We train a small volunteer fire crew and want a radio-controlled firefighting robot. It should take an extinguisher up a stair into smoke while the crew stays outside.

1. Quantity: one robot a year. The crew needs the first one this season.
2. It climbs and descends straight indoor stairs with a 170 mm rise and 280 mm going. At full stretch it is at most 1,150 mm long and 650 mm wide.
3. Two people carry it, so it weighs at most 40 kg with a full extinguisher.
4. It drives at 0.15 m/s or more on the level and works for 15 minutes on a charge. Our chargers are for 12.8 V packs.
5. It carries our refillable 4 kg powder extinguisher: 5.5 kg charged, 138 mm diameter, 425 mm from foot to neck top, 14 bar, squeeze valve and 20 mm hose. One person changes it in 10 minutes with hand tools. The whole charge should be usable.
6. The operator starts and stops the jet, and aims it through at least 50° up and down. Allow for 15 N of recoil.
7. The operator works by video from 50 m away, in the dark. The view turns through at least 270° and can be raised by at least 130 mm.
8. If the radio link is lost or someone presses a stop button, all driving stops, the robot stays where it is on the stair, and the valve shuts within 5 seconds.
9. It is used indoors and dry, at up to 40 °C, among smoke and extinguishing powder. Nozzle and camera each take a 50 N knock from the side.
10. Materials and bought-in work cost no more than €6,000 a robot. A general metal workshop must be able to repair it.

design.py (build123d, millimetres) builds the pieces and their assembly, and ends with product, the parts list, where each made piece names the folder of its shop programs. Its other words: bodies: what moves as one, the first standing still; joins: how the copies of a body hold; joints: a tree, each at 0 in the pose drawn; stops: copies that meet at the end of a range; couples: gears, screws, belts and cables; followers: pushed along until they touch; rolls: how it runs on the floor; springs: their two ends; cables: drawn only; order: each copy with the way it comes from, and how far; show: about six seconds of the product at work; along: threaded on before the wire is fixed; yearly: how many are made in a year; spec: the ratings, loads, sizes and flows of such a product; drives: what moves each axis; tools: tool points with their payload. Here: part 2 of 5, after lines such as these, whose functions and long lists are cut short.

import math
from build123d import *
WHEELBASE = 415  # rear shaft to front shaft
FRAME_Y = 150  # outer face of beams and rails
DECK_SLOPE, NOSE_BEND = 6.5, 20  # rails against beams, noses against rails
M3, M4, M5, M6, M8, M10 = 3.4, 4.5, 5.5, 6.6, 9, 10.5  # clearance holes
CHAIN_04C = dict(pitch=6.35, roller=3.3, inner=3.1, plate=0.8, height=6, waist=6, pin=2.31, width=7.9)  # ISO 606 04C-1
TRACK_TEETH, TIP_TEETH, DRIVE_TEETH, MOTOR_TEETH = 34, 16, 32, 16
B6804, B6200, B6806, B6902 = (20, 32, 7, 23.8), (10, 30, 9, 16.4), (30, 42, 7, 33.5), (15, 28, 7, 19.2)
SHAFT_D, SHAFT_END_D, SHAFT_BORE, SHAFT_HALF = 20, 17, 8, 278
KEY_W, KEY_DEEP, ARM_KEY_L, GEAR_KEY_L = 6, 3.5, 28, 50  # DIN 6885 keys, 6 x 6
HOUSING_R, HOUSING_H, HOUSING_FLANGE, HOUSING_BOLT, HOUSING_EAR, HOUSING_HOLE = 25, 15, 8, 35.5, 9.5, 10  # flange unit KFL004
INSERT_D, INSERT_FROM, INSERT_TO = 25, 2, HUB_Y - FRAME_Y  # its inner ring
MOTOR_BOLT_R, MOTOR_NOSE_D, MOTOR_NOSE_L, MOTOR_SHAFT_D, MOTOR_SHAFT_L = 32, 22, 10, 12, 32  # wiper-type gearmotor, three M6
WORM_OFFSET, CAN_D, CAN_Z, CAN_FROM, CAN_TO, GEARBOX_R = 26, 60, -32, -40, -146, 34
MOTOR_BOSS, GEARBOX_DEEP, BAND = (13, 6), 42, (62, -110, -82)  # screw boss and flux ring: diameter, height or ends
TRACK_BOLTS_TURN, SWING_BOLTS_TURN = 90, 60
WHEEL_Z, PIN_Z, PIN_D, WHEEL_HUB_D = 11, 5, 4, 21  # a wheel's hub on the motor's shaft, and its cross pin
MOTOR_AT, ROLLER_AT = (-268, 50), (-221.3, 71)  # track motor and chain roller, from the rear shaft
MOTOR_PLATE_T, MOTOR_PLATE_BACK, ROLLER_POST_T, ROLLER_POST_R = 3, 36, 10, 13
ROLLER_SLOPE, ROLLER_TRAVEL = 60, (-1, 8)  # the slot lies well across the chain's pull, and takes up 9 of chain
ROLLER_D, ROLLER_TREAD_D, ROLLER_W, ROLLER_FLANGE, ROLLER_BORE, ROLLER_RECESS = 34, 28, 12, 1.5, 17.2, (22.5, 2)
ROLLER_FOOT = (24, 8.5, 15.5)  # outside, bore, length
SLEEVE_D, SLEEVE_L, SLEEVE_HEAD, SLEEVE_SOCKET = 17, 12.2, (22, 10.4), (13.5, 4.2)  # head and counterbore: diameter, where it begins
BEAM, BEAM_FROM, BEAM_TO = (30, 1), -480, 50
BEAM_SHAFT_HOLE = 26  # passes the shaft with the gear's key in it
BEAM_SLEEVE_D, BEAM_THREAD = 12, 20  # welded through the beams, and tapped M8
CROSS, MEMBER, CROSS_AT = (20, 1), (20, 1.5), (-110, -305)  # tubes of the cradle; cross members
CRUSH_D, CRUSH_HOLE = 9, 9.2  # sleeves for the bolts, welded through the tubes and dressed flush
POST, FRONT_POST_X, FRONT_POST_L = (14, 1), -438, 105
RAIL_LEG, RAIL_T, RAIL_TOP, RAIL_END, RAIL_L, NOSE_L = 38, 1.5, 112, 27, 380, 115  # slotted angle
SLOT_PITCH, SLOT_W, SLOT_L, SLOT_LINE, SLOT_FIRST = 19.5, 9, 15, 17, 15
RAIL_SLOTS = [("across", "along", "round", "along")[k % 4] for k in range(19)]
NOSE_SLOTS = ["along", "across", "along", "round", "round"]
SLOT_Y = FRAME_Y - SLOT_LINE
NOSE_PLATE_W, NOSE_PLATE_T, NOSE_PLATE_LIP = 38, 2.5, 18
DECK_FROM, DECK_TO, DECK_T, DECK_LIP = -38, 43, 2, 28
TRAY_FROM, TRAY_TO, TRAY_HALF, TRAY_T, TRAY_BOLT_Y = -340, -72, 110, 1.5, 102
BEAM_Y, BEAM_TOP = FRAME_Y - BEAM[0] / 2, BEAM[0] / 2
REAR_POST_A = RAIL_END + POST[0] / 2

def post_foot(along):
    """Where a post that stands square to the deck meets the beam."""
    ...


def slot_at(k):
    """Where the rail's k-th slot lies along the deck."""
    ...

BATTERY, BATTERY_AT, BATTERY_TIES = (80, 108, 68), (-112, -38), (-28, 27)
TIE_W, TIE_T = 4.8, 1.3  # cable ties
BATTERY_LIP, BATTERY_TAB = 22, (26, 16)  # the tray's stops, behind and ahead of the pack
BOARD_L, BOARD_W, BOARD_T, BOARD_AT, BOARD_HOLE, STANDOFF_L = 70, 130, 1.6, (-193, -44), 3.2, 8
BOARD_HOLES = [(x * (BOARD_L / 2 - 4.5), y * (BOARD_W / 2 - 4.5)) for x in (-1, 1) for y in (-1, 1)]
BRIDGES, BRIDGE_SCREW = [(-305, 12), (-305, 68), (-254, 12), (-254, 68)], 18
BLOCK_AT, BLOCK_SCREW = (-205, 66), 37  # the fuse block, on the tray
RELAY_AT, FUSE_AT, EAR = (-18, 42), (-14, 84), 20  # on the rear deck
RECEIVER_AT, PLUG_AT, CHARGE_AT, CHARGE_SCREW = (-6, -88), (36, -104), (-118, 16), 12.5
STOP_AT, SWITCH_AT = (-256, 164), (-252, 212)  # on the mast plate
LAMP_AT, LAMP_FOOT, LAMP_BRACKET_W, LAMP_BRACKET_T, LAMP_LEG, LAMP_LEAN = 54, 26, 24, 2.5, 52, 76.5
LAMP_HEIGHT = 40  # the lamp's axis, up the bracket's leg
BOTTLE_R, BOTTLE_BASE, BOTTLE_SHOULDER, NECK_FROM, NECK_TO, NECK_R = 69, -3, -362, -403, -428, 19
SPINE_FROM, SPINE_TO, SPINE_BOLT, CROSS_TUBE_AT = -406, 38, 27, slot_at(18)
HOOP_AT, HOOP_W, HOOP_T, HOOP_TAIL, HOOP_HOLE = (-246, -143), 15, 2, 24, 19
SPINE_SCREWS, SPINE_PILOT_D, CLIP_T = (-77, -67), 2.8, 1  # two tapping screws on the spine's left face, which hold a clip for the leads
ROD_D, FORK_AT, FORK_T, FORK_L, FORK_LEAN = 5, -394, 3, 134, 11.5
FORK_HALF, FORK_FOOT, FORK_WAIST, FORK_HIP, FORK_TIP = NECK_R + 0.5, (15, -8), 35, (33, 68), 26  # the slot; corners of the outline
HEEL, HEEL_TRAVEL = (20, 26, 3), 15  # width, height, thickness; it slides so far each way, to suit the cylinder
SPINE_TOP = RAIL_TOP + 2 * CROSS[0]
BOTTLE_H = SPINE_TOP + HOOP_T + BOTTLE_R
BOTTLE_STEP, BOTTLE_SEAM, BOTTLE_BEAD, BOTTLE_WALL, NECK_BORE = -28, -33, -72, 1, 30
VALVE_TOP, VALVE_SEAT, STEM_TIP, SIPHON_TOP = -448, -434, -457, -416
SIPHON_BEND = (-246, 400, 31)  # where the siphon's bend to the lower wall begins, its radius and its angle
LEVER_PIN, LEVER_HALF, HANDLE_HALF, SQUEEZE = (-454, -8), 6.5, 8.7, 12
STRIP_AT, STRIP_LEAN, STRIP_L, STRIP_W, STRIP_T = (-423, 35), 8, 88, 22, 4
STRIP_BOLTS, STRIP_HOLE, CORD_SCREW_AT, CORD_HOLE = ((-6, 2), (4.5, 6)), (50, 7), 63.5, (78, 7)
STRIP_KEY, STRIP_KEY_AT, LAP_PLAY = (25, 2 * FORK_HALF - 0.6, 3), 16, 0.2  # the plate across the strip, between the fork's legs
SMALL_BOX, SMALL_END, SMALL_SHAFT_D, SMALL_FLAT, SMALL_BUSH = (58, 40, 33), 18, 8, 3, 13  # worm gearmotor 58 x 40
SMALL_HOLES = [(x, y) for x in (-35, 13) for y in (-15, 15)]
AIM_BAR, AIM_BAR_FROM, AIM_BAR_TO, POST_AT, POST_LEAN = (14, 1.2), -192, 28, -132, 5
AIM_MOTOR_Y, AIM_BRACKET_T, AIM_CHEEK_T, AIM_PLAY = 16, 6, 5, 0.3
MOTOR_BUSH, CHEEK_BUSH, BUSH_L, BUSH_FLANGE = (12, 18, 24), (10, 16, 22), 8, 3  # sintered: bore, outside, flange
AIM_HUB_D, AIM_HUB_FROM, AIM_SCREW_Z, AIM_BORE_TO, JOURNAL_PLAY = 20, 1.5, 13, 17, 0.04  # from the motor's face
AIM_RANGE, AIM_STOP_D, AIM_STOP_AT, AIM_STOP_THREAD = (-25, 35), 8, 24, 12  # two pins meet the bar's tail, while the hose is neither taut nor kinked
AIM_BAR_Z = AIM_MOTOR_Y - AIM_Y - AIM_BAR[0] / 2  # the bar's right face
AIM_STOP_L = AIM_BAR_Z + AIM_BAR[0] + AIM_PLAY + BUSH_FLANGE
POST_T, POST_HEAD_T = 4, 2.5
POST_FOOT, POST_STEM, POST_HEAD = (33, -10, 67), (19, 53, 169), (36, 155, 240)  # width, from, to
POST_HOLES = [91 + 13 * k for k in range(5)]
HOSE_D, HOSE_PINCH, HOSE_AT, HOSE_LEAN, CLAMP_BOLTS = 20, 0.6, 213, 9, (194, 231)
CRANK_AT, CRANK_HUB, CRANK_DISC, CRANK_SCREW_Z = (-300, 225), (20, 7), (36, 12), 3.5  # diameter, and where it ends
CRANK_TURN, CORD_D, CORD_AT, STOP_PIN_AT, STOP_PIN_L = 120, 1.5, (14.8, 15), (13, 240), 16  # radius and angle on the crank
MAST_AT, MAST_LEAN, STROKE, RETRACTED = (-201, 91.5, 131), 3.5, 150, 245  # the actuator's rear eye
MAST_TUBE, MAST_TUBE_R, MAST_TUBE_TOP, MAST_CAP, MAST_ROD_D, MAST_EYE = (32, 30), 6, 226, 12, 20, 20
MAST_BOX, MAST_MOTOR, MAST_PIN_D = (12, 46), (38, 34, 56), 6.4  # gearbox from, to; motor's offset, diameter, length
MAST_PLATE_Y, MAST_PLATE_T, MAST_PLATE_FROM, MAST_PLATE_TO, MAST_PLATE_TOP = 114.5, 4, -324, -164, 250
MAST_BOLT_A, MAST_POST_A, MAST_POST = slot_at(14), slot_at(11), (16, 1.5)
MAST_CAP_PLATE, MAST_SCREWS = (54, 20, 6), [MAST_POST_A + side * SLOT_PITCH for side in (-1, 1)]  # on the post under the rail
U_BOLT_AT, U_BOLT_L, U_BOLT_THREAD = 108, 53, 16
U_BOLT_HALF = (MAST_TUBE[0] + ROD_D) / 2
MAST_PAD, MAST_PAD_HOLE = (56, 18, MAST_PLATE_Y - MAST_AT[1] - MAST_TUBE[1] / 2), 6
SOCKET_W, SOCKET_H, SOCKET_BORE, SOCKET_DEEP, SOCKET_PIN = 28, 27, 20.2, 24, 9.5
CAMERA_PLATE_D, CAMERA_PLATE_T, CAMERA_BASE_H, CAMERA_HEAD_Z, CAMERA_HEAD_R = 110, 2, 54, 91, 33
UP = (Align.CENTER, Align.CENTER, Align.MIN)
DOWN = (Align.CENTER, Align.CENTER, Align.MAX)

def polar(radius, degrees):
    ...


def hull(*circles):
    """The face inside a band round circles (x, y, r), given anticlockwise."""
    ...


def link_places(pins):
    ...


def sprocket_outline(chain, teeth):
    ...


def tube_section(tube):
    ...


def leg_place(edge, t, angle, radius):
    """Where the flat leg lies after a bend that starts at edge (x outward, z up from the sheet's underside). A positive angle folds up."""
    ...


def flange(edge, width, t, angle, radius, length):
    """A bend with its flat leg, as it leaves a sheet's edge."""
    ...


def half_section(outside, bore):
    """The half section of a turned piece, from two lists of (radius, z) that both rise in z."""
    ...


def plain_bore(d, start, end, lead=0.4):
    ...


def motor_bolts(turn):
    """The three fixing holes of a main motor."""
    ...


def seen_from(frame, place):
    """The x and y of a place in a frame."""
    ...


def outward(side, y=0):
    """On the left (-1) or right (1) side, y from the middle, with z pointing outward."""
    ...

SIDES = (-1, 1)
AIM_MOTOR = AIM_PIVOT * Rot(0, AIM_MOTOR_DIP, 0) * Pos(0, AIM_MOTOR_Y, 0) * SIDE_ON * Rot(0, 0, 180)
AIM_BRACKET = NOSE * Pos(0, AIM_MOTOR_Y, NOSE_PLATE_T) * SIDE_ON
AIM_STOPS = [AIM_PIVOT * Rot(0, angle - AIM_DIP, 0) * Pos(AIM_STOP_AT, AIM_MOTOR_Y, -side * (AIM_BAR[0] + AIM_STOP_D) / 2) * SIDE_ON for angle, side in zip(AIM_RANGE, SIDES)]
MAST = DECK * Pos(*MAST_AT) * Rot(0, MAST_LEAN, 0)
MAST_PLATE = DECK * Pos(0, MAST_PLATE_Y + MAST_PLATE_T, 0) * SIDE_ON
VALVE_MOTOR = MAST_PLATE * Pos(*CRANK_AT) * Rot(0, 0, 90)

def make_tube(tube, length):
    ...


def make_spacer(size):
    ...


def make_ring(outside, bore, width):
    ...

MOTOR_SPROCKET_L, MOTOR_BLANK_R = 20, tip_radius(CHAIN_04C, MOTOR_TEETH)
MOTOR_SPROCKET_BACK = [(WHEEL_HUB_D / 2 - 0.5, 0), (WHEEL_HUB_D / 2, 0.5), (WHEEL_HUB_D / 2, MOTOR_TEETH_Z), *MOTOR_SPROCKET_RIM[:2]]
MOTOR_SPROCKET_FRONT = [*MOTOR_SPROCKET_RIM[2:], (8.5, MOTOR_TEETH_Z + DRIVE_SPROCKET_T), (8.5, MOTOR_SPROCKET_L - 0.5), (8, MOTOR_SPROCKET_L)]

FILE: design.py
def make_motor_sprocket():
    with BuildPart() as sprocket:
        revolve(half_section([*MOTOR_SPROCKET_BACK, *MOTOR_SPROCKET_FRONT], plain_bore(MOTOR_SHAFT_D, 0, MOTOR_SPROCKET_L)), Axis.Z)
        extrude(sprocket_outline(CHAIN_04C, MOTOR_TEETH), MOTOR_SPROCKET_L + 1, both=True, mode=Mode.INTERSECT)
        with Locations((0, 0, PIN_Z)):
            Cylinder(PIN_D / 2, 2 * WHEEL_HUB_D, rotation=(0, 90, 0), mode=Mode.SUBTRACT)
    return sprocket.part


def make_motor_plate():
    """Stands on the beam and laps behind the rail. Its origin is the motor's shaft."""
    foot = BEAM_TOP - MOTOR_AT[1]
    with BuildPart() as plate:
        with BuildSketch() as outline:
            Polygon((-42, foot), (MOTOR_PLATE_BACK, foot), (MOTOR_PLATE_BACK, -4), (28, 4), (28, 61), (-42, 69), align=None)
            fillet(outline.vertices().filter_by(lambda v: v.Y > foot + 1), 3)
            Circle(MOTOR_NOSE_D / 2 + 0.25, mode=Mode.SUBTRACT)
            with Locations(*motor_bolts(TRACK_BOLTS_TURN)):
                Circle(M6 / 2, mode=Mode.SUBTRACT)
        extrude(amount=MOTOR_PLATE_T)
    return plate.part


def make_roller_post():
    """Welded to the beam and along the motor plate's edge. The slot lets the roller take up the drive chain's slack. Its origin is the roller's bolt."""
    low, high = ROLLER_TRAVEL
    with BuildPart() as post:
        with BuildSketch():
            Rectangle(2 * (ROLLER_AT[0] - MOTOR_AT[0] - MOTOR_PLATE_BACK), ROLLER_AT[1] - BEAM_TOP, align=(Align.CENTER, Align.MAX))
            with Locations(polar((low + high) / 2, ROLLER_SLOPE)):
                SlotCenterToCenter(high - low, 2 * ROLLER_POST_R, rotation=ROLLER_SLOPE)
                SlotCenterToCenter(high - low, M8, rotation=ROLLER_SLOPE, mode=Mode.SUBTRACT)
        extrude(amount=ROLLER_POST_T)
    return post.part


ROLLER_OUTSIDE = [(ROLLER_D / 2, 0), (ROLLER_D / 2, ROLLER_FLANGE), (ROLLER_TREAD_D / 2, ROLLER_FLANGE),
                  (ROLLER_TREAD_D / 2, ROLLER_W - ROLLER_FLANGE), (ROLLER_D / 2, ROLLER_W - ROLLER_FLANGE), (ROLLER_D / 2, ROLLER_W)]
ROLLER_INSIDE = [*plain_bore(ROLLER_BORE, 0, ROLLER_W)[:2], *[(d / 2, ROLLER_W - ROLLER_RECESS[1]) for d in (ROLLER_BORE, ROLLER_RECESS[0])], (ROLLER_RECESS[0] / 2, ROLLER_W)]
SLEEVE_OUTSIDE = [(SLEEVE_D / 2 - 0.3, 0), (SLEEVE_D / 2, 0.3), (SLEEVE_D / 2, SLEEVE_HEAD[1]), (SLEEVE_HEAD[0] / 2, SLEEVE_HEAD[1]),
                  (SLEEVE_HEAD[0] / 2, SLEEVE_L - 0.3), (SLEEVE_HEAD[0] / 2 - 0.3, SLEEVE_L)]


def make_chain_roller():
    with BuildPart() as roller:
        revolve(half_section(ROLLER_OUTSIDE, ROLLER_INSIDE), Axis.Z)
    return roller.part


def make_roller_sleeve():
    """Its head and the screw's lie flush with the roller, so that the rear track swings past them."""
    socket_d, seat = SLEEVE_SOCKET
    with BuildPart() as sleeve:
        revolve(half_section(SLEEVE_OUTSIDE, [(ROLLER_FOOT[1] / 2, 0), (ROLLER_FOOT[1] / 2, seat), (socket_d / 2, seat), (socket_d / 2, SLEEVE_L)]), Axis.Z)
    return sleeve.part


def make_roller_foot():
    return make_spacer(ROLLER_FOOT)


# ================================================================ made pieces: frame
# Holes across the tubes, which lie along z and are drilled along y: (z, diameter).
BEAM_HOLES = [(x + dx - BEAM_FROM, d) for x in (0, -WHEELBASE) for dx, d in ((0, BEAM_SHAFT_HOLE), *[(side * HOUSING_BOLT, BEAM_SLEEVE_D + 0.2) for side in SIDES])]
CROSS_L = 2 * (FRAME_Y - BEAM[0])
CROSS_HOLES = [(CROSS_L / 2 + side * TRAY_BOLT_Y, CRUSH_HOLE) for side in SIDES]
CROSS_TUBE_HOLES = [(FRAME_Y + side * SLOT_Y, CRUSH_HOLE) for side in SIDES]
SPINE_HOLES = [(SPINE_BOLT - SPINE_FROM, CRUSH_HOLE)]
AIM_BAR_HOLES = [(POST_AT - AIM_BAR_FROM, CRUSH_HOLE), (-AIM_BAR_FROM, CHEEK_BUSH[0])]


def make_drilled_tube(tube, length, holes):
    with BuildPart() as piece:
        extrude(tube_section(tube), length)
        for z, d in holes:
            with Locations((0, 0, z)):
                Cylinder(d / 2, tube[0], rotation=(90, 0, 0), mode=Mode.SUBTRACT)
    return piece.part


def make_beam():
    return make_drilled_tube(BEAM, BEAM_TO - BEAM_FROM, BEAM_HOLES)


def make_cross_member():
    return make_drilled_tube(MEMBER, CROSS_L, CROSS_HOLES)


def make_cross_tube():
    return make_drilled_tube(CROSS, 2 * FRAME_Y, CROSS_TUBE_HOLES)


def make_spine():
    with BuildPart() as spine:
        add(make_drilled_tube(CROSS, SPINE_TO - SPINE_FROM, SPINE_HOLES))
        with Locations(*[Pos(0, 0, a - SPINE_FROM) * Rot(0, -90, 0) for a in SPINE_SCREWS]):
            Cylinder(SPINE_PILOT_D / 2, CROSS[0], align=UP, mode=Mode.SUBTRACT)
    return spine.part


def make_aim_bar():
    return make_drilled_tube(AIM_BAR, AIM_BAR_TO - AIM_BAR_FROM, AIM_BAR_HOLES)


def make_beam_sleeve():
    with BuildPart() as sleeve:
        add(make_ring(BEAM_SLEEVE_D, 6.8, BEAM[0]))
        Cylinder(4, BEAM_THREAD, align=UP, mode=Mode.SUBTRACT)  # M8
    return sleeve.part


def make_beam_stub():
    return make_tube(POST, BEAM[0])


def make_tube_sleeve():
    return make_ring(CRUSH_D, M6, CROSS[0])


def make_bar_sleeve():
    return make_ring(CRUSH_D, M6, AIM_BAR[0])


def make_front_post():
    return make_tube(POST, FRONT_POST_L)


REAR_POST_L, MAST_POST_L = RAIL_TOP - post_foot(REAR_POST_A), RAIL_TOP - RAIL_T - MAST_CAP_PLATE[2] - post_foot(MAST_POST_A)


def make_mitred_post(tube, length):
    with BuildPart() as post:
        extrude(Pos(0, 0, -5) * tube_section(tube), length + 5)
        split(bisect_by=Plane.XY.rotated((0, -DECK_SLOPE, 0)))
    return post.part


def make_rear_post():
    return make_mitred_post(POST, REAR_POST_L)


def make_mast_post():
    """Leads the mast's load past the thin rail into the beam"""
    return make_mitred_post(MAST_POST, MAST_POST_L)


def slots(kinds, first, step):
    """A row of the slotted angle's holes along x."""
    with BuildSketch() as row:
        for k, kind in enumerate(kinds):
            with Locations((first + k * step, 0)):
                if kind == "round":
                    Circle(SLOT_W / 2)
                else:
                    SlotOverall(SLOT_L, SLOT_W, rotation=90 * (kind == "across"))
    return row.sketch


def make_rail():
    """Slotted angle with its outer corner on the x axis."""
    corner, row = 2 * RAIL_T, slots(RAIL_SLOTS, -SLOT_FIRST, -SLOT_PITCH)
    with BuildPart() as rail:
        with Locations((0, corner, 0)):
            Box(RAIL_L, RAIL_LEG - corner, RAIL_T, align=(Align.MAX, Align.MIN, Align.MIN))
        add(flange(Pos(-RAIL_L / 2, corner, 0) * Rot(0, 0, -90), RAIL_L, RAIL_T, 90, RAIL_T, RAIL_LEG - corner))
        extrude(Pos(0, SLOT_LINE, 0) * row, RAIL_T, mode=Mode.SUBTRACT)
        extrude(Plane.XZ * Pos(0, SLOT_LINE, 0) * row, -RAIL_T, mode=Mode.SUBTRACT)
    return rail.part


def make_nose(hand):
    """Slotted angle whose side leg is mitred to the rail's end."""
    corner, mitre, row = 2 * RAIL_T, math.tan(math.radians(NOSE_BEND)), slots(NOSE_SLOTS, SLOT_FIRST - NOSE_L, SLOT_PITCH)
    top = NOSE_L - corner * mitre
    with BuildPart() as nose:
        with BuildSketch():
            Polygon((-NOSE_L, corner), (-corner * mitre, corner), (-RAIL_LEG * mitre, RAIL_LEG), (-NOSE_L, RAIL_LEG), align=None)
        extrude(amount=RAIL_T)
        add(flange(Pos(top / 2 - NOSE_L, corner, 0) * Rot(0, 0, -90), top, RAIL_T, 90, RAIL_T, RAIL_LEG - corner))
        extrude(Pos(0, SLOT_LINE, 0) * row, RAIL_T, mode=Mode.SUBTRACT)
        extrude(Plane.XZ * Pos(0, SLOT_LINE, 0) * row, -RAIL_T, mode=Mode.SUBTRACT)
        if hand > 0:
            mirror(about=Plane.YZ, mode=Mode.REPLACE)
    return nose.part


def make_left_nose():
    return make_nose(-1)


def make_right_nose():
    return make_nose(1)


def make_nose_plate():
    """Lies across the noses, with a lip folded down in front of them."""
    with BuildPart() as plate:
        Box(NOSE_PLATE_W, 2 * FRAME_Y, NOSE_PLATE_T, align=(Align.MIN, Align.CENTER, Align.MIN))
        add(flange(Rot(0, 0, 180), 2 * FRAME_Y, NOSE_PLATE_T, -90, NOSE_PLATE_T, NOSE_PLATE_LIP))
    return plate.part


DECK_BOLTS = [(slot_at(k), side * SLOT_Y) for k in (0, 2) for side in SIDES]
DECK_LIP_PLACE = leg_place(Pos(DECK_TO, 0, 0), DECK_T, -90, DECK_T)
CHARGE_SEAT = DECK_LIP_PLACE * Pos(CHARGE_AT[1], CHARGE_AT[0], 0)
EAR_SCREWS = [*[(x, y + EAR) for x, y in (RELAY_AT, FUSE_AT)], (PLUG_AT[0] - EAR / 2, PLUG_AT[1])]


def make_rear_deck():
    with BuildPart() as deck:
        with BuildSketch() as outline:
            with Locations((DECK_FROM, 0)):
                Rectangle(DECK_TO - DECK_FROM, 2 * FRAME_Y, align=(Align.MIN, Align.CENTER))
            fillet(outline.vertices().group_by(Axis.X)[0], 4)
            with Locations(*DECK_BOLTS, (SPINE_BOLT, 0)):
                Circle(M6 / 2, mode=Mode.SUBTRACT)
            with Locations(*EAR_SCREWS):
                Circle(M3 / 2, mode=Mode.SUBTRACT)
            with Locations((-8, -21)):
                RectangleRounded(44, 84, 8, mode=Mode.SUBTRACT)  # under the cylinder
        extrude(amount=DECK_T)
        add(flange(Pos(DECK_TO, 0, 0), 2 * FRAME_Y, DECK_T, -90, DECK_T, DECK_LIP))
        with BuildSketch(Plane(CHARGE_SEAT)):
            RectangleRounded(9, 16.5, 1)  # XT60 panel socket
            with Locations((0, -CHARGE_SCREW), (0, CHARGE_SCREW)):
                Circle(M3 / 2)
        extrude(amount=DECK_T, mode=Mode.SUBTRACT)
    return deck.part


TRAY_BOLTS = [(x, side * TRAY_BOLT_Y) for x in CROSS_AT for side in SIDES]
STANDOFFS = [(BOARD_AT[0] + x, BOARD_AT[1] + y) for x, y in BOARD_HOLES]
BRIDGE_SCREWS = [(x + s * BRIDGE_SCREW, y) for x, y in BRIDGES for s in (-1, 1)]
TRAY_WINDOWS = [(-283, -53, 94, 72), (-130, 59, 88, 64), (-208, -44, 36, 100), (-112, -38, 50, 84)]  # air for the swing motors, the board and the battery
BLOCK_SCREWS = [(BLOCK_AT[0], BLOCK_AT[1] + side * BLOCK_SCREW) for side in SIDES]


def make_tray():
    """Carries battery, bridges, fuse block and control board, and braces the frame. A lip and a tab hold the battery fore and aft"""
    back, front, (tab_w, tab_l) = TRAY_TO - TRAY_T, TRAY_TO - BATTERY[0] + TRAY_T, BATTERY_TAB
    with BuildPart() as tray:
        with BuildSketch() as outline:
            with Locations((TRAY_FROM, 0)):
                Rectangle(back - TRAY_FROM, 2 * TRAY_HALF, align=(Align.MIN, Align.CENTER))
            fillet(outline.vertices(), 2)
            with Locations(*TRAY_BOLTS):
                Circle(M6 / 2, mode=Mode.SUBTRACT)
            with Locations(*STANDOFFS, *BRIDGE_SCREWS, *BLOCK_SCREWS):
                Circle(M3 / 2, mode=Mode.SUBTRACT)
            with Locations(*[(BATTERY_AT[0] + x, BATTERY_AT[1] + side * (BATTERY[1] / 2 + 1.5)) for x in BATTERY_TIES for side in SIDES]):
                SlotOverall(TIE_W + 4, 3.5, mode=Mode.SUBTRACT)
            for x, y, length, width in TRAY_WINDOWS:
                with Locations((x, y)):
                    RectangleRounded(length, width, 8, mode=Mode.SUBTRACT)
            with Locations((front, BATTERY_AT[1])):
                RectangleRounded(2 * tab_l, tab_w + 12, 2, align=(Align.MAX, Align.CENTER), mode=Mode.SUBTRACT)
        extrude(amount=TRAY_T)
        add(flange(Pos(back, BATTERY_AT[1], 0), BATTERY[1], TRAY_T, 90, TRAY_T, BATTERY_LIP))
        add(flange(Pos(front, BATTERY_AT[1], 0) * Rot(0, 0, 180), tab_w, TRAY_T, 90, TRAY_T, tab_l))
    return tray.part


def make_control_board():
    with BuildPart() as board:
        with BuildSketch():
            Rectangle(BOARD_L, BOARD_W)
            with Locations(*BOARD_HOLES):
                Circle(BOARD_HOLE / 2, mode=Mode.SUBTRACT)
        extrude(amount=BOARD_T)
    return board.part


LAMP_SEAT = leg_place(Pos(LAMP_FOOT - 8, 0, 0), LAMP_BRACKET_T, LAMP_LEAN, LAMP_BRACKET_T) * Pos(LAMP_HEIGHT, 0, 0)


def make_lamp_bracket():
    """Its origin is the bolt in its foot."""
    with BuildPart() as bracket:
        with BuildSketch() as foot:
            with Locations((-12, 0)):
                Rectangle(LAMP_FOOT + 4, LAMP_BRACKET_W, align=(Align.MIN, Align.CENTER))
            fillet(foot.vertices().group_by(Axis.X)[0], 4)
            Circle(M6 / 2, mode=Mode.SUBTRACT)
        extrude(amount=LAMP_BRACKET_T)
        add(flange(Pos(LAMP_FOOT - 8, 0, 0), LAMP_BRACKET_W, LAMP_BRACKET_T, LAMP_LEAN, LAMP_BRACKET_T, LAMP_LEG))
        with Locations(LAMP_SEAT):
            Cylinder(M6 / 2, LAMP_BRACKET_T, align=UP, mode=Mode.SUBTRACT)
    return bracket.part


# ================================================================ made pieces: cradle and trigger
def make_hoop():
    """A strip rolled round the cylinder; a spring hooks into each tail. Its origin is the root of one tail."""
    with BuildPart() as hoop:
        Box(HOOP_TAIL, HOOP_W, HOOP_T, align=(Align.MAX, Align.CENTER, Align.MIN))
        add(flange(Location(), HOOP_W, HOOP_T, 180, BOTTLE_R, HOOP_TAIL))
        with Locations((-HOOP_HOLE, 0, 0)):
            Cylinder(1.5, 2 * (BOTTLE_R + HOOP_T), align=UP, mode=Mode.SUBTRACT)
    return hoop.part


def make_u_rod(half, length, radius):
    """Round rod bent to a U in the xy plane, its legs along +y."""
    with BuildPart() as rod:
        with BuildLine() as path:
            FilletPolyline((-half, length), (-half, 0), (half, 0), (half, length), radius=radius)
        with BuildSketch(Plane((-half, length, 0), z_dir=(0, -1, 0))):
            Circle(ROD_D / 2)
        sweep(path=path.line)
    return rod.part


def make_neck_fork():
    """Straddles the spine. The cylinder's shoulder bears on it, and the strip key stands between its legs."""
    (foot, bottom), neck = FORK_FOOT, (BOTTLE_H - SPINE_TOP) / math.cos(math.radians(FORK_LEAN)) - 1
    with BuildPart() as fork:
        with BuildSketch():
            Polygon((0, 0), (CROSS[0] / 2 + 0.1, 0), (CROSS[0] / 2 + 0.1, bottom), (foot, bottom), (foot, FORK_WAIST), FORK_HIP,
                    (FORK_TIP, FORK_L), (FORK_HALF + 3, FORK_L), (0, FORK_L - 3 * (FORK_HALF + 3) / 2), align=None)
            mirror(about=Plane.YZ)
            with Locations((0, neck + FORK_L / 2)):
                SlotCenterToCenter(FORK_L, 2 * FORK_HALF, rotation=90, mode=Mode.SUBTRACT)
        extrude(amount=FORK_T)
    return fork.part


def make_u_bolt():
    return make_u_rod(U_BOLT_HALF, U_BOLT_L, MAST_TUBE_R + ROD_D / 2)


HEEL_ROOT = BOTTLE_BASE + 2 * HEEL[2]


def make_heel():
    """Pushed against the cylinder's foot, and clamped by the spine's bolt. Its origin is the root of its bend."""
    (width, height, t), slot = HEEL, SPINE_BOLT - HEEL_ROOT
    with BuildPart() as heel:
        with BuildSketch() as outline:
            Rectangle(slot + HEEL_TRAVEL + 8, width, align=(Align.MIN, Align.CENTER))
            fillet(outline.vertices().group_by(Axis.X)[-1], 5)
            with Locations((slot, 0)):
                SlotCenterToCenter(2 * HEEL_TRAVEL, M6, mode=Mode.SUBTRACT)
        extrude(amount=t)
        add(flange(Rot(0, 0, 180), width, t, 90, t, height - 2 * t))
    return heel.part


def make_strip(width, start, end, t, holes, corner=2):
    """A flat strip along y, with holes (y, diameter) on its middle line."""
    with BuildPart() as strip:
        with BuildSketch():
            with Locations((0, (start + end) / 2)):
                RectangleRounded(width, end - start, corner)
            for y, d in holes:
                with Locations((0, y)):
                    Circle(d / 2, mode=Mode.SUBTRACT)
        extrude(amount=t)
    return strip.part


def make_trigger_strip():
    """Stays on the cylinder when that goes for refilling. The cord passes its last hole, and is pinched at the length that suits under a washer."""
    with BuildPart() as strip:
        add(make_strip(STRIP_W, -4, STRIP_L, STRIP_T, [STRIP_HOLE, (CORD_SCREW_AT, M4), CORD_HOLE], 1))
        with BuildSketch():
            with Locations(*STRIP_BOLTS):
                Circle(M4 / 2)
        extrude(amount=STRIP_T, mode=Mode.SUBTRACT)
    return strip.part


def make_strip_key():
    """Slotted over the trigger strip. It slides between the fork's legs, so neither the cord's slant nor the ride can roll the cylinder."""
    with BuildPart() as key:
        with BuildSketch():
            with Locations((STRIP_W / 2, 0)):
                RectangleRounded(*STRIP_KEY[:2], 1, align=(Align.MAX, Align.CENTER))
            with Locations((0, LEVER_HALF + STRIP_T / 2)):
                Rectangle(STRIP_W, STRIP_T + LAP_PLAY, mode=Mode.SUBTRACT)
        extrude(amount=STRIP_KEY[2])
    return key.part


CRANK_OUTSIDE = [(CRANK_HUB[0] / 2 - 0.5, 0), (CRANK_HUB[0] / 2, 0.5), (CRANK_HUB[0] / 2, CRANK_HUB[1]),
                 (CRANK_DISC[0] / 2, CRANK_HUB[1]), (CRANK_DISC[0] / 2, CRANK_DISC[1] - 0.5), (CRANK_DISC[0] / 2 - 0.5, CRANK_DISC[1])]
CRANK_HOLES = [(polar(*CORD_AT), 2), (polar(*STOP_PIN_AT), PIN_D)]


def make_valve_crank():
    """The cord leaves its face, and is crimped behind it. Its pin runs in a slot of the mast plate"""
    with BuildPart() as crank:
        revolve(half_section(CRANK_OUTSIDE, plain_bore(SMALL_SHAFT_D, 0, CRANK_DISC[1])), Axis.Z)
        with Locations(Pos(0, 0, CRANK_SCREW_Z) * Rot(0, 90, 0)):
            Cylinder(2, CRANK_HUB[0] / 2, align=UP, mode=Mode.SUBTRACT)  # M4 set screw
        for at, d in CRANK_HOLES:
            with Locations((*at, CRANK_HUB[1])):
                Cylinder(d / 2, CRANK_DISC[1], align=UP, mode=Mode.SUBTRACT)
    return crank.part


# ================================================================ made pieces: nozzle arm
AIM_STOP_HOLES, AIM_BUSH_AT = [seen_from(AIM_BRACKET, stop) for stop in AIM_STOPS], seen_from(AIM_BRACKET, AIM_MOTOR)
AIM_SCREWS = [seen_from(AIM_BRACKET, AIM_MOTOR * Pos(*hole)) for hole in SMALL_HOLES]


def make_aim_bracket(drilled=True):
    """Stands on the nose plate, and holds the aim motor, one bush and both stops"""
    with BuildPart() as bracket:
        with BuildSketch():
            add(hull((13 - NOSE_L, 0, 1), (*AIM_SCREWS[1], 5), (*AIM_SCREWS[0], 5), (*AIM_STOP_HOLES[0], AIM_STOP_D), (*AIM_SCREWS[2], 5), (*AIM_SCREWS[3], 5)))
            Rectangle(NOSE_L, NOSE_L, align=Align.MAX, mode=Mode.SUBTRACT)
            with Locations(*AIM_STOP_HOLES):
                Circle(AIM_STOP_D / 2 + 0.1, mode=Mode.SUBTRACT)
            with Locations((33 - NOSE_L, 16)):
                Circle(9, mode=Mode.SUBTRACT)  # lightening
            with Locations(AIM_BUSH_AT):
                Circle(MOTOR_BUSH[1] / 2 if drilled else MOTOR_BUSH[1] / 2 - 1, mode=Mode.SUBTRACT)
            if drilled:
                with Locations(*AIM_SCREWS):
                    Circle(M4 / 2, mode=Mode.SUBTRACT)
        extrude(amount=AIM_BRACKET_T)
    return bracket.part


def make_aim_cheek(drilled=True):
    """Screwed to the ends of the stops; holds the second bush"""
    with BuildPart() as cheek:
        with BuildSketch():
            add(hull((*AIM_BUSH_AT, CHEEK_BUSH[2] / 2 + 1), (*AIM_STOP_HOLES[1], 5), (*AIM_STOP_HOLES[0], 5)))
            with Locations(AIM_BUSH_AT):
                Circle(CHEEK_BUSH[1] / 2 if drilled else CHEEK_BUSH[1] / 2 - 1, mode=Mode.SUBTRACT)
            if drilled:
                with Locations(*AIM_STOP_HOLES):
                    Circle(M4 / 2, mode=Mode.SUBTRACT)
        extrude(amount=AIM_CHEEK_T)
    return cheek.part


def make_aim_stop():
    with BuildPart() as stop:
        Cylinder(AIM_STOP_D / 2, AIM_STOP_L, align=UP)
        with Locations((0, 0, AIM_STOP_L)):
            Cylinder(2, AIM_STOP_THREAD, align=DOWN, mode=Mode.SUBTRACT)  # M4
            Cylinder(1.65, AIM_STOP_THREAD + 3, align=DOWN, mode=Mode.SUBTRACT)
    return stop.part


AIM_HUB_TO, (MOTOR_JOURNAL_R, CHEEK_JOURNAL_R) = AIM_STOP_L + AIM_CHEEK_T, ((bush[0] - JOURNAL_PLAY) / 2 for bush in (MOTOR_BUSH, CHEEK_BUSH))
AIM_HUB_BACK = [(MOTOR_JOURNAL_R - 0.3, AIM_HUB_FROM), (MOTOR_JOURNAL_R, AIM_HUB_FROM + 0.3), *[(r, AIM_BRACKET_T + BUSH_FLANGE + 0.1) for r in (MOTOR_JOURNAL_R, AIM_HUB_D / 2)]]
AIM_HUB_FRONT = [(AIM_HUB_D / 2, AIM_BAR_Z), (CHEEK_JOURNAL_R, AIM_BAR_Z), (CHEEK_JOURNAL_R, AIM_HUB_TO - 0.5), (CHEEK_JOURNAL_R - 0.5, AIM_HUB_TO)]


def make_aim_hub():
    """Welded through the bar. It runs in a bush at each end, and takes only torque from the motor's shaft"""
    bore = [*plain_bore(SMALL_SHAFT_D, AIM_HUB_FROM, AIM_BORE_TO, 0.3)[:2], (SMALL_SHAFT_D / 2, AIM_BORE_TO), (0, AIM_BORE_TO + 0.3 * SMALL_SHAFT_D), (0, AIM_HUB_TO)]
    with BuildPart() as hub:
        revolve(half_section([*AIM_HUB_BACK, *AIM_HUB_FRONT], bore), Axis.Z)
        with Locations(Pos(0, 0, AIM_SCREW_Z) * Rot(0, 90, 0)):
            Cylinder(2.5, AIM_HUB_D, align=UP, mode=Mode.SUBTRACT)  # M5 set screw
    return hub.part


def make_post_foot():
    return make_strip(*POST_FOOT, POST_T, [(0, M6)], 4)


def make_post_stem():
    return make_strip(*POST_STEM, POST_T, [(y, 8) for y in POST_HOLES], 1)


def make_post_head():
    return make_strip(*POST_HEAD, POST_HEAD_T, [*[(y, M6) for y in CLAMP_BOLTS], (HOSE_AT - 3, 8)], 3)


def make_hose_clamp():
    return make_strip(POST_HEAD[0], CLAMP_BOLTS[0] - 10, POST_HEAD[2], POST_HEAD_T, [(y, M6) for y in CLAMP_BOLTS], 3)


# ================================================================ made pieces: camera mast
U_BOLT_LEGS = [MAST * Pos(side * U_BOLT_HALF, 0, U_BOLT_AT) for side in SIDES]
VALVE_MOTOR_SCREWS = [VALVE_MOTOR * Pos(*hole) for hole in SMALL_HOLES]


def make_mast_plate():
    """Bolted on the right rail; carries mast, valve motor, stop button and main switch"""
    root, middle = RAIL_TOP + 2 * MAST_PLATE_T, (MAST_PLATE_FROM + MAST_PLATE_TO) / 2
    edge = Pos(middle, root, 0) * Rot(0, 0, -90)
    (pin_r, start), play = STOP_PIN_AT, 0.4
    inset = math.degrees(play / pin_r)
    pin_way = Edge.make_three_point_arc(*[polar(pin_r, start - turn) for turn in (inset, CRANK_TURN / 2, CRANK_TURN - inset)])
    with BuildPart() as plate:
        with BuildSketch() as upright:
            with Locations((middle, root)):
                Rectangle(MAST_PLATE_TO - MAST_PLATE_FROM, MAST_PLATE_TOP - root, align=(Align.CENTER, Align.MIN))
            fillet(upright.vertices().group_by(Axis.Y)[-1], 6)
            for places, d in ((U_BOLT_LEGS, M5), (VALVE_MOTOR_SCREWS, M4), ([VALVE_MOTOR], SMALL_BUSH + 1), ([MAST], M6),
                              ([MAST_PLATE * Pos(*STOP_AT)], 16.2), ([MAST_PLATE * Pos(*SWITCH_AT)], 12.2)):
                with Locations(*[seen_from(MAST_PLATE, place) for place in places]):
                    Circle(d / 2, mode=Mode.SUBTRACT)
            with Locations(MAST_PLATE.inverse() * VALVE_MOTOR):
                SlotArc(pin_way, PIN_D + 2 * play, mode=Mode.SUBTRACT)
            with Locations((MAST_AT[0] + 6, 182)):
                RectangleRounded(40, 64, 10, mode=Mode.SUBTRACT)
            with Locations((CRANK_AT[0] + 2, 156)):
                RectangleRounded(32, 48, 10, mode=Mode.SUBTRACT)
        extrude(amount=MAST_PLATE_T)
        add(flange(edge, MAST_PLATE_TO - MAST_PLATE_FROM, MAST_PLATE_T, -90, MAST_PLATE_T, FRAME_Y - MAST_PLATE_Y - 2 * MAST_PLATE_T))
        with Locations(*[(x, RAIL_TOP, MAST_PLATE_Y + MAST_PLATE_T - SLOT_Y) for x in (MAST_BOLT_A, *MAST_SCREWS)]):
            Cylinder(M6 / 2, 2 * MAST_PLATE_T, rotation=(90, 0, 0), mode=Mode.SUBTRACT)
    return plate.part

def make_post_cap():
    """Welded between the mast post and the rail. Two screws, through the rail's slots, clamp the mast plate to it"""
    with BuildPart() as cap:
        with BuildSketch():
            RectangleRounded(*MAST_CAP_PLATE[:2], 4)
            with GridLocations(2 * SLOT_PITCH, 0, 2, 1):
                Circle(3, mode=Mode.SUBTRACT)  # M6
        extrude(amount=MAST_CAP_PLATE[2])
    return cap.part


def make_mast_pad():
    with BuildPart() as pad:
        with BuildSketch():
            RectangleRounded(*MAST_PAD[:2], 4)
            with Locations((-U_BOLT_HALF, 0), (U_BOLT_HALF, 0)):
                Circle(MAST_PAD_HOLE / 2, mode=Mode.SUBTRACT)
        extrude(amount=MAST_PAD[2])
    return pad.part


def make_camera_socket():
    with BuildPart() as socket:
        Box(SOCKET_W, SOCKET_W, SOCKET_H, align=UP)
        Cylinder(SOCKET_BORE / 2, SOCKET_DEEP, align=UP, mode=Mode.SUBTRACT)
        chamfer(socket.edges().filter_by(GeomType.CIRCLE).sort_by(Axis.Z)[0], 0.5)
        Cylinder(M6 / 2, SOCKET_H, align=UP, mode=Mode.SUBTRACT)  # for the camera's 1/4-20 screw
        with Locations((0, 0, SOCKET_PIN)):
            Cylinder(M6 / 2, SOCKET_W, rotation=(90, 0, 0), mode=Mode.SUBTRACT)
    return socket.part


def make_camera_plate():
    with BuildPart() as plate:
        with BuildSketch():
            Circle(CAMERA_PLATE_D / 2)
            Circle(M6 / 2, mode=Mode.SUBTRACT)
            with PolarLocations(34, 6):
                Circle(12, mode=Mode.SUBTRACT)  # air for the camera's vents
        extrude(amount=CAMERA_PLATE_T)
    return plate.part


# ================================================================ bought pieces: fasteners and bearings
HEXAGON = {3: (5.5, 2, 2.4), 4: (7, 2.8, 3.2), 5: (8, 3.5, 4.7), 6: (10, 4, 5.2), 8: (13, 5.3, 6.8), 10: (16, 6.4, 8.4)}  # flats, head, nut
LOCK_NUT_H = {3: 4, 4: 5, 5: 6.2, 6: 7, 8: 9.2}
DOME = {3: (5.6, 2.4, 2), 3.5: (6.6, 2.9, 2.5), 4: (7.6, 2.2, 2.5), 6: (10.5, 3.3, 4), 6.35: (11.1, 3.4, 4)}  # head's diameter, its height, socket
CAP = {8: (13, 6)}  # head's diameter, socket


def hexagon(flats, height):
    """A hexagon on z = 0, with its corners turned off at both ends."""
    r, cone = flats / 2, 0.06 * flats
    with BuildPart() as prism:
        with BuildSketch():
            RegularPolygon(r, 6, major_radius=False)
        extrude(amount=height)
        revolve(half_section([(r - 0.1, 0), (1.17 * r, cone), (1.17 * r, height - cone), (r - 0.1, height)], [(0, 0), (0, height)]), Axis.Z, mode=Mode.INTERSECT)
    return prism.part


def make_screw(d, length, head):
    """head: "hexagon" (ISO 4017), "cap" (ISO 4762), "dome" (ISO 7380, ISO 7045) or "none" (ISO 4026)."""
    with BuildPart() as screw:
        Cylinder(d / 2, length, align=DOWN)
        chamfer(screw.edges().sort_by(Axis.Z)[0], d / 10)
        top, socket = 0, d / 2
        if head == "hexagon":
            add(hexagon(*HEXAGON[d][:2]))
        elif head == "cap":
            top, (across, socket) = d, CAP[d]
            Cylinder(across / 2, top, align=UP)
            chamfer(screw.edges().sort_by(Axis.Z)[-1], 0.09 * d)
        elif head == "dome":
            across, top, socket = DOME[d]
            with BuildSketch(Plane.XZ):
                with BuildLine():
                    Polyline((0.62 * socket, top), (0, top), (0, 0), (across / 2, 0), (across / 2, 0.15 * top))
                    RadiusArc((across / 2, 0.15 * top), (0.62 * socket, top), -0.6 * across)
                make_face()
            revolve(axis=Axis.Z)
        if head != "hexagon":
            with BuildSketch(Plane.XY.offset(top)):
                RegularPolygon(socket / 2, 6, major_radius=False)
            extrude(amount=-0.35 * d, mode=Mode.SUBTRACT)
    return screw.part


def make_nut(d, height=None, lock=False):
    flats, _, usual = HEXAGON[d]
    with BuildPart() as nut:
        add(hexagon(flats, height or usual))
        if lock:
            Cylinder(0.46 * flats, LOCK_NUT_H[d], align=UP)
            chamfer(nut.edges().sort_by(Axis.Z)[-1], 0.05 * flats)
        Cylinder(d / 2, 4 * d, mode=Mode.SUBTRACT)
    return nut.part


def make_flange_nut():
    with BuildPart() as nut:
        add(hexagon(10, 6))
        revolve(half_section([(7.1, 0), (7.1, 1.1), (4.8, 2.1)], [(0, 0), (0, 2.1)]), Axis.Z)
        Cylinder(3, 6, align=UP, mode=Mode.SUBTRACT)
    return nut.part


def make_wing_nut():
    with BuildPart() as nut:
        Cone(4, 3.2, 5.2, align=UP)
        with BuildSketch(Plane.XZ):
            Polygon((3, 1.8), (10, 7), (10, 9.2), (8.5, 10.4), (6.8, 10.4), (3, 5.2), align=None)
            mirror(about=Plane.YZ)
        extrude(amount=0.8, both=True)
        Cylinder(2, 5.2, align=UP, mode=Mode.SUBTRACT)
    return nut.part


def make_standoff():
    with BuildPart() as standoff:
        add(hexagon(5.5, STANDOFF_L))
        Cylinder(1.5, STANDOFF_L, align=UP, mode=Mode.SUBTRACT)
    return standoff.part


def make_inner_ring(size):
    return make_ring(size[3], size[0], size[2])


def make_outer_ring(size):
    return make_spacer((size[1], size[3] + 0.6, size[2]))


def make_bearing_housing():
    """Two-bolt flange unit KFL004. Its insert sits in a ball seat, and so follows the shaft wherever welding has left the beam"""
    with BuildPart() as housing:
        extrude(hull((-HOUSING_BOLT, 0, HOUSING_EAR), (0, -0.1, HOUSING_R - 0.1), (HOUSING_BOLT, 0, HOUSING_EAR), (0, 0.1, HOUSING_R - 0.1)), HOUSING_FLANGE)
        Cylinder(HOUSING_R - 1, HOUSING_H, align=UP)
        fillet(housing.edges().sort_by(Axis.Z)[-1], 2)
        Cylinder(INSERT_D / 2 + 0.3, HOUSING_H, align=UP, mode=Mode.SUBTRACT)
        with GridLocations(2 * HOUSING_BOLT, 0, 2, 1):
            Cylinder(HOUSING_HOLE / 2, HOUSING_FLANGE, align=UP, mode=Mode.SUBTRACT)
    return housing.part


def make_bearing_insert():
    """The unit's inner ring, whose collar is the shoulder for the hub's bearing"""
    with BuildPart() as insert:
        revolve(half_section([(INSERT_D / 2, INSERT_FROM), (INSERT_D / 2, INSERT_TO - 1), (B6804[3] / 2, INSERT_TO)], plain_bore(SHAFT_D, INSERT_FROM, INSERT_TO)), Axis.Z)
    return insert.part


def make_bush(size):
    """Sintered, with its flange on z = 0."""
    bore, outside, collar = size
    with BuildPart() as bush:
        Cylinder(outside / 2, BUSH_L - BUSH_FLANGE, align=DOWN)
        Cylinder(collar / 2, BUSH_FLANGE, align=UP)
        Cylinder(bore / 2, 2 * BUSH_L, mode=Mode.SUBTRACT)
    return bush.part


def make_key(length):
    with BuildPart() as key:
        with BuildSketch():
            SlotOverall(length, KEY_W)
        extrude(amount=KEY_W)
        chamfer(key.edges().filter_by(Plane.XY), 0.3)
    return key.part


def make_spring_pin(length):
    with BuildPart() as pin:
        Cylinder(PIN_D / 2, length, align=DOWN)
        chamfer(pin.edges().filter_by(GeomType.CIRCLE), 0.4)
        Cylinder(PIN_D / 2 - 0.8, length, align=DOWN, mode=Mode.SUBTRACT)
        Box(0.5, PIN_D, length, align=(Align.CENTER, Align.MAX, Align.MAX), mode=Mode.SUBTRACT)
    return pin.part


def make_circlip(groove, way):
    """way: 1 on a shaft (DIN 471), -1 in a bore (DIN 472)."""
    r = groove / 2
    eyes = [polar(r + 2 * way, a) for a in (-110, -70)]
    with BuildPart() as clip:
        with BuildSketch():
            with Locations((0, 0.5 * way)):
                Circle(r + 2.2 if way > 0 else r + 1)
                if way < 0:
                    Circle(r - 2.4, mode=Mode.SUBTRACT)
            with Locations(*eyes):
                Circle(2.3)
            Circle(r, mode=Mode.SUBTRACT if way > 0 else Mode.INTERSECT)
            Rectangle(4.6, 2 * r, align=(Align.CENTER, Align.MAX), mode=Mode.SUBTRACT)
            with Locations(*eyes):
                Circle(0.9, mode=Mode.SUBTRACT)
        extrude(amount=1.2)
    return clip.part


def make_cable_tie(width, height, strap, t):
    """Closed round a rectangle in the xy plane."""
    with BuildPart() as tie:
        with BuildSketch():
            RectangleRounded(width + 2 * t, height + 2 * t, t)
            Rectangle(width, height, mode=Mode.SUBTRACT)
        extrude(amount=strap / 2, both=True)
        with Locations((width / 2, height / 2 - strap, 0)):
            Box(strap, 1.6 * strap, 1.6 * strap, align=(Align.MIN, Align.CENTER, Align.CENTER))
    return tie.part


def make_lead_clip():
    """A tongue for two screws along x, and an eye for the leads under it."""
    with BuildPart() as clip:
        with BuildSketch(Plane.YZ):
            with Locations((-1.5, 0)):
                Rectangle(13, CLIP_T, align=(Align.CENTER, Align.MIN))
            with Locations((-9, 4.5)):
                Circle(4.5)
                Circle(4.5 - CLIP_T, mode=Mode.SUBTRACT)
        extrude(amount=9, both=True)
        with GridLocations(SPINE_SCREWS[1] - SPINE_SCREWS[0], 0, 2, 1):
            Cylinder(2, CLIP_T, align=UP, mode=Mode.SUBTRACT)
    return clip.part


# ================================================================ bought pieces: chains

def make_chain(chain, pins):
    """A closed roller chain through its pins: inner and outer links by turns."""
    pitch, inner, height = chain["pitch"], chain["inner"], chain["height"] - 0.2
    with BuildPart() as inner_link:
        with BuildSketch(Plane.XY.offset(inner / 2)):
            SlotCenterToCenter(pitch, height)
            if chain["waist"] < height:
                with GridLocations(0, chain["waist"] + pitch, 1, 2):
                    Circle(pitch / 2, mode=Mode.SUBTRACT)
        extrude(amount=chain["plate"])
        mirror(about=Plane.XY)
        with GridLocations(pitch, 0, 2, 1):
            Cylinder(chain["roller"] / 2, inner)
            Cylinder(chain["pin"] / 2 + 0.06, chain["width"], mode=Mode.SUBTRACT)
    with BuildPart() as outer_link:
        with BuildSketch(Plane.XY.offset(inner / 2 + chain["plate"] + 0.08)):
            SlotCenterToCenter(pitch, chain["height"])
        extrude(amount=chain["plate"])
        mirror(about=Plane.XY)
        with GridLocations(pitch, 0, 2, 1):
            Cylinder(chain["pin"] / 2, chain["width"])
    links = inner_link.solid(), outer_link.solid()
    return Part(Compound([links[k % 2].moved(place) for k, place in enumerate(link_places(pins))]).wrapped)


# ================================================================ bought pieces: motors
ALONG_X = Rot(0, 90, 0)  # lays z along x


def make_gearbox(hand, turn):
    """Worm gearbox of a main motor: its face on z = 0, its worm at +y (hand 1) or -y (hand -1)."""
    boss_d, boss_h = MOTOR_BOSS
    with BuildPart() as gearbox:
        with Locations((0, 0, -boss_h)):
            Cylinder(GEARBOX_R, GEARBOX_DEEP - boss_h, align=DOWN)
        fillet(gearbox.edges().filter_by(GeomType.CIRCLE), 3)
        with Locations(Pos(CAN_FROM, hand * WORM_OFFSET, CAN_Z) * ALONG_X):
            Cylinder(13, 80, align=UP)
            Cone(CAN_D / 2 - 1, 14, 14, align=UP)
        with Locations((0, 0, MOTOR_NOSE_L)):
            Cylinder(MOTOR_NOSE_D / 2, MOTOR_NOSE_L + boss_h, align=DOWN)
        with Locations(*motor_bolts(turn)):
            Cylinder(boss_d / 2, 16, align=DOWN)
            Cylinder(3, 12, align=DOWN, mode=Mode.SUBTRACT)  # M6
        Cylinder(MOTOR_SHAFT_D / 2 + 0.05, 60, mode=Mode.SUBTRACT)
    return gearbox.part


def make_can():
    """A main motor's magnet can, from the gearbox down -z."""
    length = CAN_FROM - CAN_TO
    with BuildPart() as can:
        Cylinder(CAN_D / 2, length - 6, align=DOWN)
        fillet(can.edges().sort_by(Axis.Z)[0], 7)
        Cylinder(9, length, align=DOWN)
        fillet(can.edges().sort_by(Axis.Z)[0], 2)
    return can.part


def make_flux_ring():
    """Rolled from sheet round the can, with a seam and two pairs of holes."""
    d, start, end = BAND
    with BuildPart() as ring:
        add(make_ring(d, CAN_D, end - start))
        Box(d, 0.8, end - start, align=(Align.MAX, Align.CENTER, Align.MIN), mode=Mode.SUBTRACT)
        with Locations(*[Pos(0, 0, z) * Rot(0, 0, side * 125) * ALONG_X for z in (6, end - start - 6) for side in SIDES]):
            Cylinder(1.5, d, align=UP, mode=Mode.SUBTRACT)
    return ring.part


def make_motor_socket():
    """Takes a keyed two-way plug."""
    with BuildPart() as socket:
        Box(16, 8, 7, align=UP)
        with Locations((0, 0, 7)), GridLocations(7, 0, 2, 1):
            Box(5, 4, 1, align=DOWN, mode=Mode.SUBTRACT)
    return socket.part


def make_motor_shaft():
    with BuildPart() as shaft:
        with Locations((0, 0, MOTOR_SHAFT_L)):
            Cylinder(MOTOR_SHAFT_D / 2, MOTOR_SHAFT_L + 30, align=DOWN)
        chamfer(shaft.edges().sort_by(Axis.Z)[-1], 0.8)
        with Locations(Pos(0, 0, WHEEL_Z + PIN_Z) * ALONG_X):
            Cylinder(PIN_D / 2, MOTOR_SHAFT_D + 1, mode=Mode.SUBTRACT)
    return shaft.part


SMALL_BACK, SMALL_CAN = SMALL_END - SMALL_BOX[0], (31.5, 52)


def make_small_gearbox():
    with BuildPart() as gearbox:
        with Locations((SMALL_BACK + SMALL_BOX[0] / 2, 0)):
            Box(*SMALL_BOX, align=DOWN)
        fillet(gearbox.edges().filter_by(Axis.Z), 3)
        Cylinder(SMALL_BUSH / 2, 1, align=UP)
        Cylinder(SMALL_SHAFT_D / 2 + 0.05, 2 * SMALL_BOX[2], mode=Mode.SUBTRACT)
        with Locations(*SMALL_HOLES):
            Cylinder(2, 8, align=DOWN, mode=Mode.SUBTRACT)  # M4
    return gearbox.part


def make_small_can():
    with BuildPart() as can:
        with Locations(Pos(SMALL_BACK, 0, -SMALL_BOX[2] / 2) * ALONG_X):
            Cylinder(SMALL_CAN[0] / 2, SMALL_CAN[1], align=DOWN)
            fillet(can.edges().sort_by(Axis.X)[0], 1.5)
            Cylinder(6.3, SMALL_CAN[1] + 2.4, align=DOWN)
            with GridLocations(0, 20.8, 1, 2):
                Box(2.8, 0.5, SMALL_CAN[1] + 6, align=DOWN)
    return can.part


def make_small_shaft():
    with BuildPart() as shaft:
        with Locations((0, 0, 15)):
            Cylinder(SMALL_SHAFT_D / 2, 15 + SMALL_BOX[2], align=DOWN)
            chamfer(shaft.edges().filter_by(GeomType.CIRCLE), 0.4)
        with Locations((SMALL_FLAT, 0, 15)):
            Box(SMALL_SHAFT_D, SMALL_SHAFT_D, 12, align=(Align.MIN, Align.CENTER, Align.MAX), mode=Mode.SUBTRACT)
    return shaft.part


MAST_PIN_Z = RETRACTED + STROKE


def make_actuator_case():
    offset, motor_d, motor_l = MAST_MOTOR
    with BuildPart() as case:
        with Locations((0, 0, -MAST_EYE / 2)):
            Box(MAST_EYE, MAST_EYE, MAST_EYE / 2 + MAST_BOX[0], align=UP)
        fillet(case.edges().filter_by(Axis.Y).group_by(Axis.Z)[0], 8)
        with BuildSketch(Plane.XY.offset(MAST_BOX[0])):
            with Locations((offset / 2, 0)):
                RectangleRounded(offset + 40, 38, 12)
        extrude(amount=MAST_BOX[1] - MAST_BOX[0])
        with BuildSketch(Plane.XY.offset(MAST_BOX[1])):
            RectangleRounded(*MAST_TUBE, MAST_TUBE_R)
            Circle(MAST_ROD_D / 2 + 0.1, mode=Mode.SUBTRACT)
        extrude(amount=MAST_TUBE_TOP - MAST_CAP - MAST_BOX[1])
        with Locations(*[(-4, side * MAST_TUBE[1] / 2, MAST_BOX[1]) for side in SIDES]):
            Box(1.5, 1.6, MAST_TUBE_TOP - MAST_CAP - MAST_BOX[1], align=UP, mode=Mode.SUBTRACT)  # grooves of the extrusion
        with Locations((offset, 0, MAST_BOX[1])):
            Cylinder(motor_d / 2, motor_l, align=UP)
        Cylinder(MAST_PIN_D / 2, MAST_EYE, rotation=(90, 0, 0), mode=Mode.SUBTRACT)
        with Locations(*[Pos(4, 0, MAST_TUBE_TOP - MAST_CAP - 9) * outward(side, MAST_TUBE[1] / 2) for side in SIDES]):
            Cone(3, 2, 1.5, align=UP)  # heads of the screws that hold the cap
            Box(0.8, 4, 1.5, align=UP, mode=Mode.SUBTRACT)
    return case.part


def make_actuator_cap():
    with BuildPart() as cap:
        with BuildSketch(Plane.XY.offset(MAST_TUBE_TOP - MAST_CAP)):
            RectangleRounded(*MAST_TUBE, MAST_TUBE_R)
            Circle(MAST_ROD_D / 2 + 0.05, mode=Mode.SUBTRACT)
        extrude(amount=MAST_CAP)
        chamfer(cap.faces().sort_by(Axis.Z)[-1].outer_wire().edges(), 1.5)
    return cap.part


def make_actuator_rod():
    with BuildPart() as rod:
        with Locations((0, 0, MAST_PIN_Z + 8)):
            Cylinder(MAST_ROD_D / 2, MAST_PIN_Z + 8 - STROKE - MAST_BOX[1], align=DOWN)
        chamfer(rod.edges().sort_by(Axis.Z)[-1], 0.8)
        with Locations((0, 0, MAST_PIN_Z)):
            Cylinder(MAST_PIN_D / 2, MAST_ROD_D + 1, rotation=(90, 0, 0), mode=Mode.SUBTRACT)
    return rod.part


# ================================================================ bought pieces: extinguisher, along x with its valve at -x
def revolved(outside, bore):
    """A solid of revolution about x, from two lists of (radius, x) that both rise in x."""
    with BuildPart() as body:
        revolve(half_section(outside, bore), Axis.Z)
    return body.part.rotate(Axis.Y, 90)


def bottle_section(inset):
    """The half section of the cylinder's outside, or of its inside at one wall's inset."""
    r, dome = BOTTLE_R - inset, BOTTLE_SHOULDER - NECK_FROM - inset
    neck_r, floor = NECK_BORE / 2 if inset else NECK_R, BOTTLE_STEP - inset
    neck = Vector(BOTTLE_SHOULDER - dome * math.sqrt(1 - (neck_r / r) ** 2), neck_r)
    with BuildSketch() as section:
        with BuildLine():
            Spline((BOTTLE_SHOULDER, r), (BOTTLE_SHOULDER - 0.7 * dome, 0.72 * r), neck, tangents=((-1, 0), (-0.18, -1)))
            Polyline(neck, (NECK_TO, neck_r), (NECK_TO, 0), (floor + 20, 0))
            RadiusArc((floor + 20, 0), (floor, r), -2 * r)
            Line((floor, r), (BOTTLE_SHOULDER, r))
        make_face()
    return section.sketch


def make_cylinder():
    with BuildPart() as cylinder:
        with BuildSketch() as wall:
            add(bottle_section(0))
            with Locations((BOTTLE_STEP - 1, BOTTLE_R - 0.8)):
                Rectangle(BOTTLE_BASE - BOTTLE_STEP + 1, 4, align=(Align.MIN, Align.MAX))  # foot ring
            fillet(wall.vertices().group_by(Axis.X)[-1].sort_by(Axis.Y)[-1], 3.5)
            with Locations((BOTTLE_BEAD, BOTTLE_R - 1.2)):
                Circle(2)  # weld bead
            with Locations((BOTTLE_SEAM, BOTTLE_R + 0.8)):
                Circle(1.2, mode=Mode.SUBTRACT)  # seam of the foot
            add(bottle_section(BOTTLE_WALL), mode=Mode.SUBTRACT)
        revolve(axis=Axis.X)
    return cylinder.part


def siphon_rod(r):
    """A rod along the siphon's way: straight from the valve, then bent down to the lower wall."""
    start, bend, angle = SIPHON_BEND
    with BuildPart() as rod:
        add(revolved([(r, SIPHON_TOP), (r, start)], [(0, SIPHON_TOP), (0, start)]))
        with BuildSketch(Plane.YZ.offset(start)):
            Circle(r)
        revolve(axis=Axis((start, 0, -bend), (0, 1, 0)), revolution_arc=angle)
    return rod.part
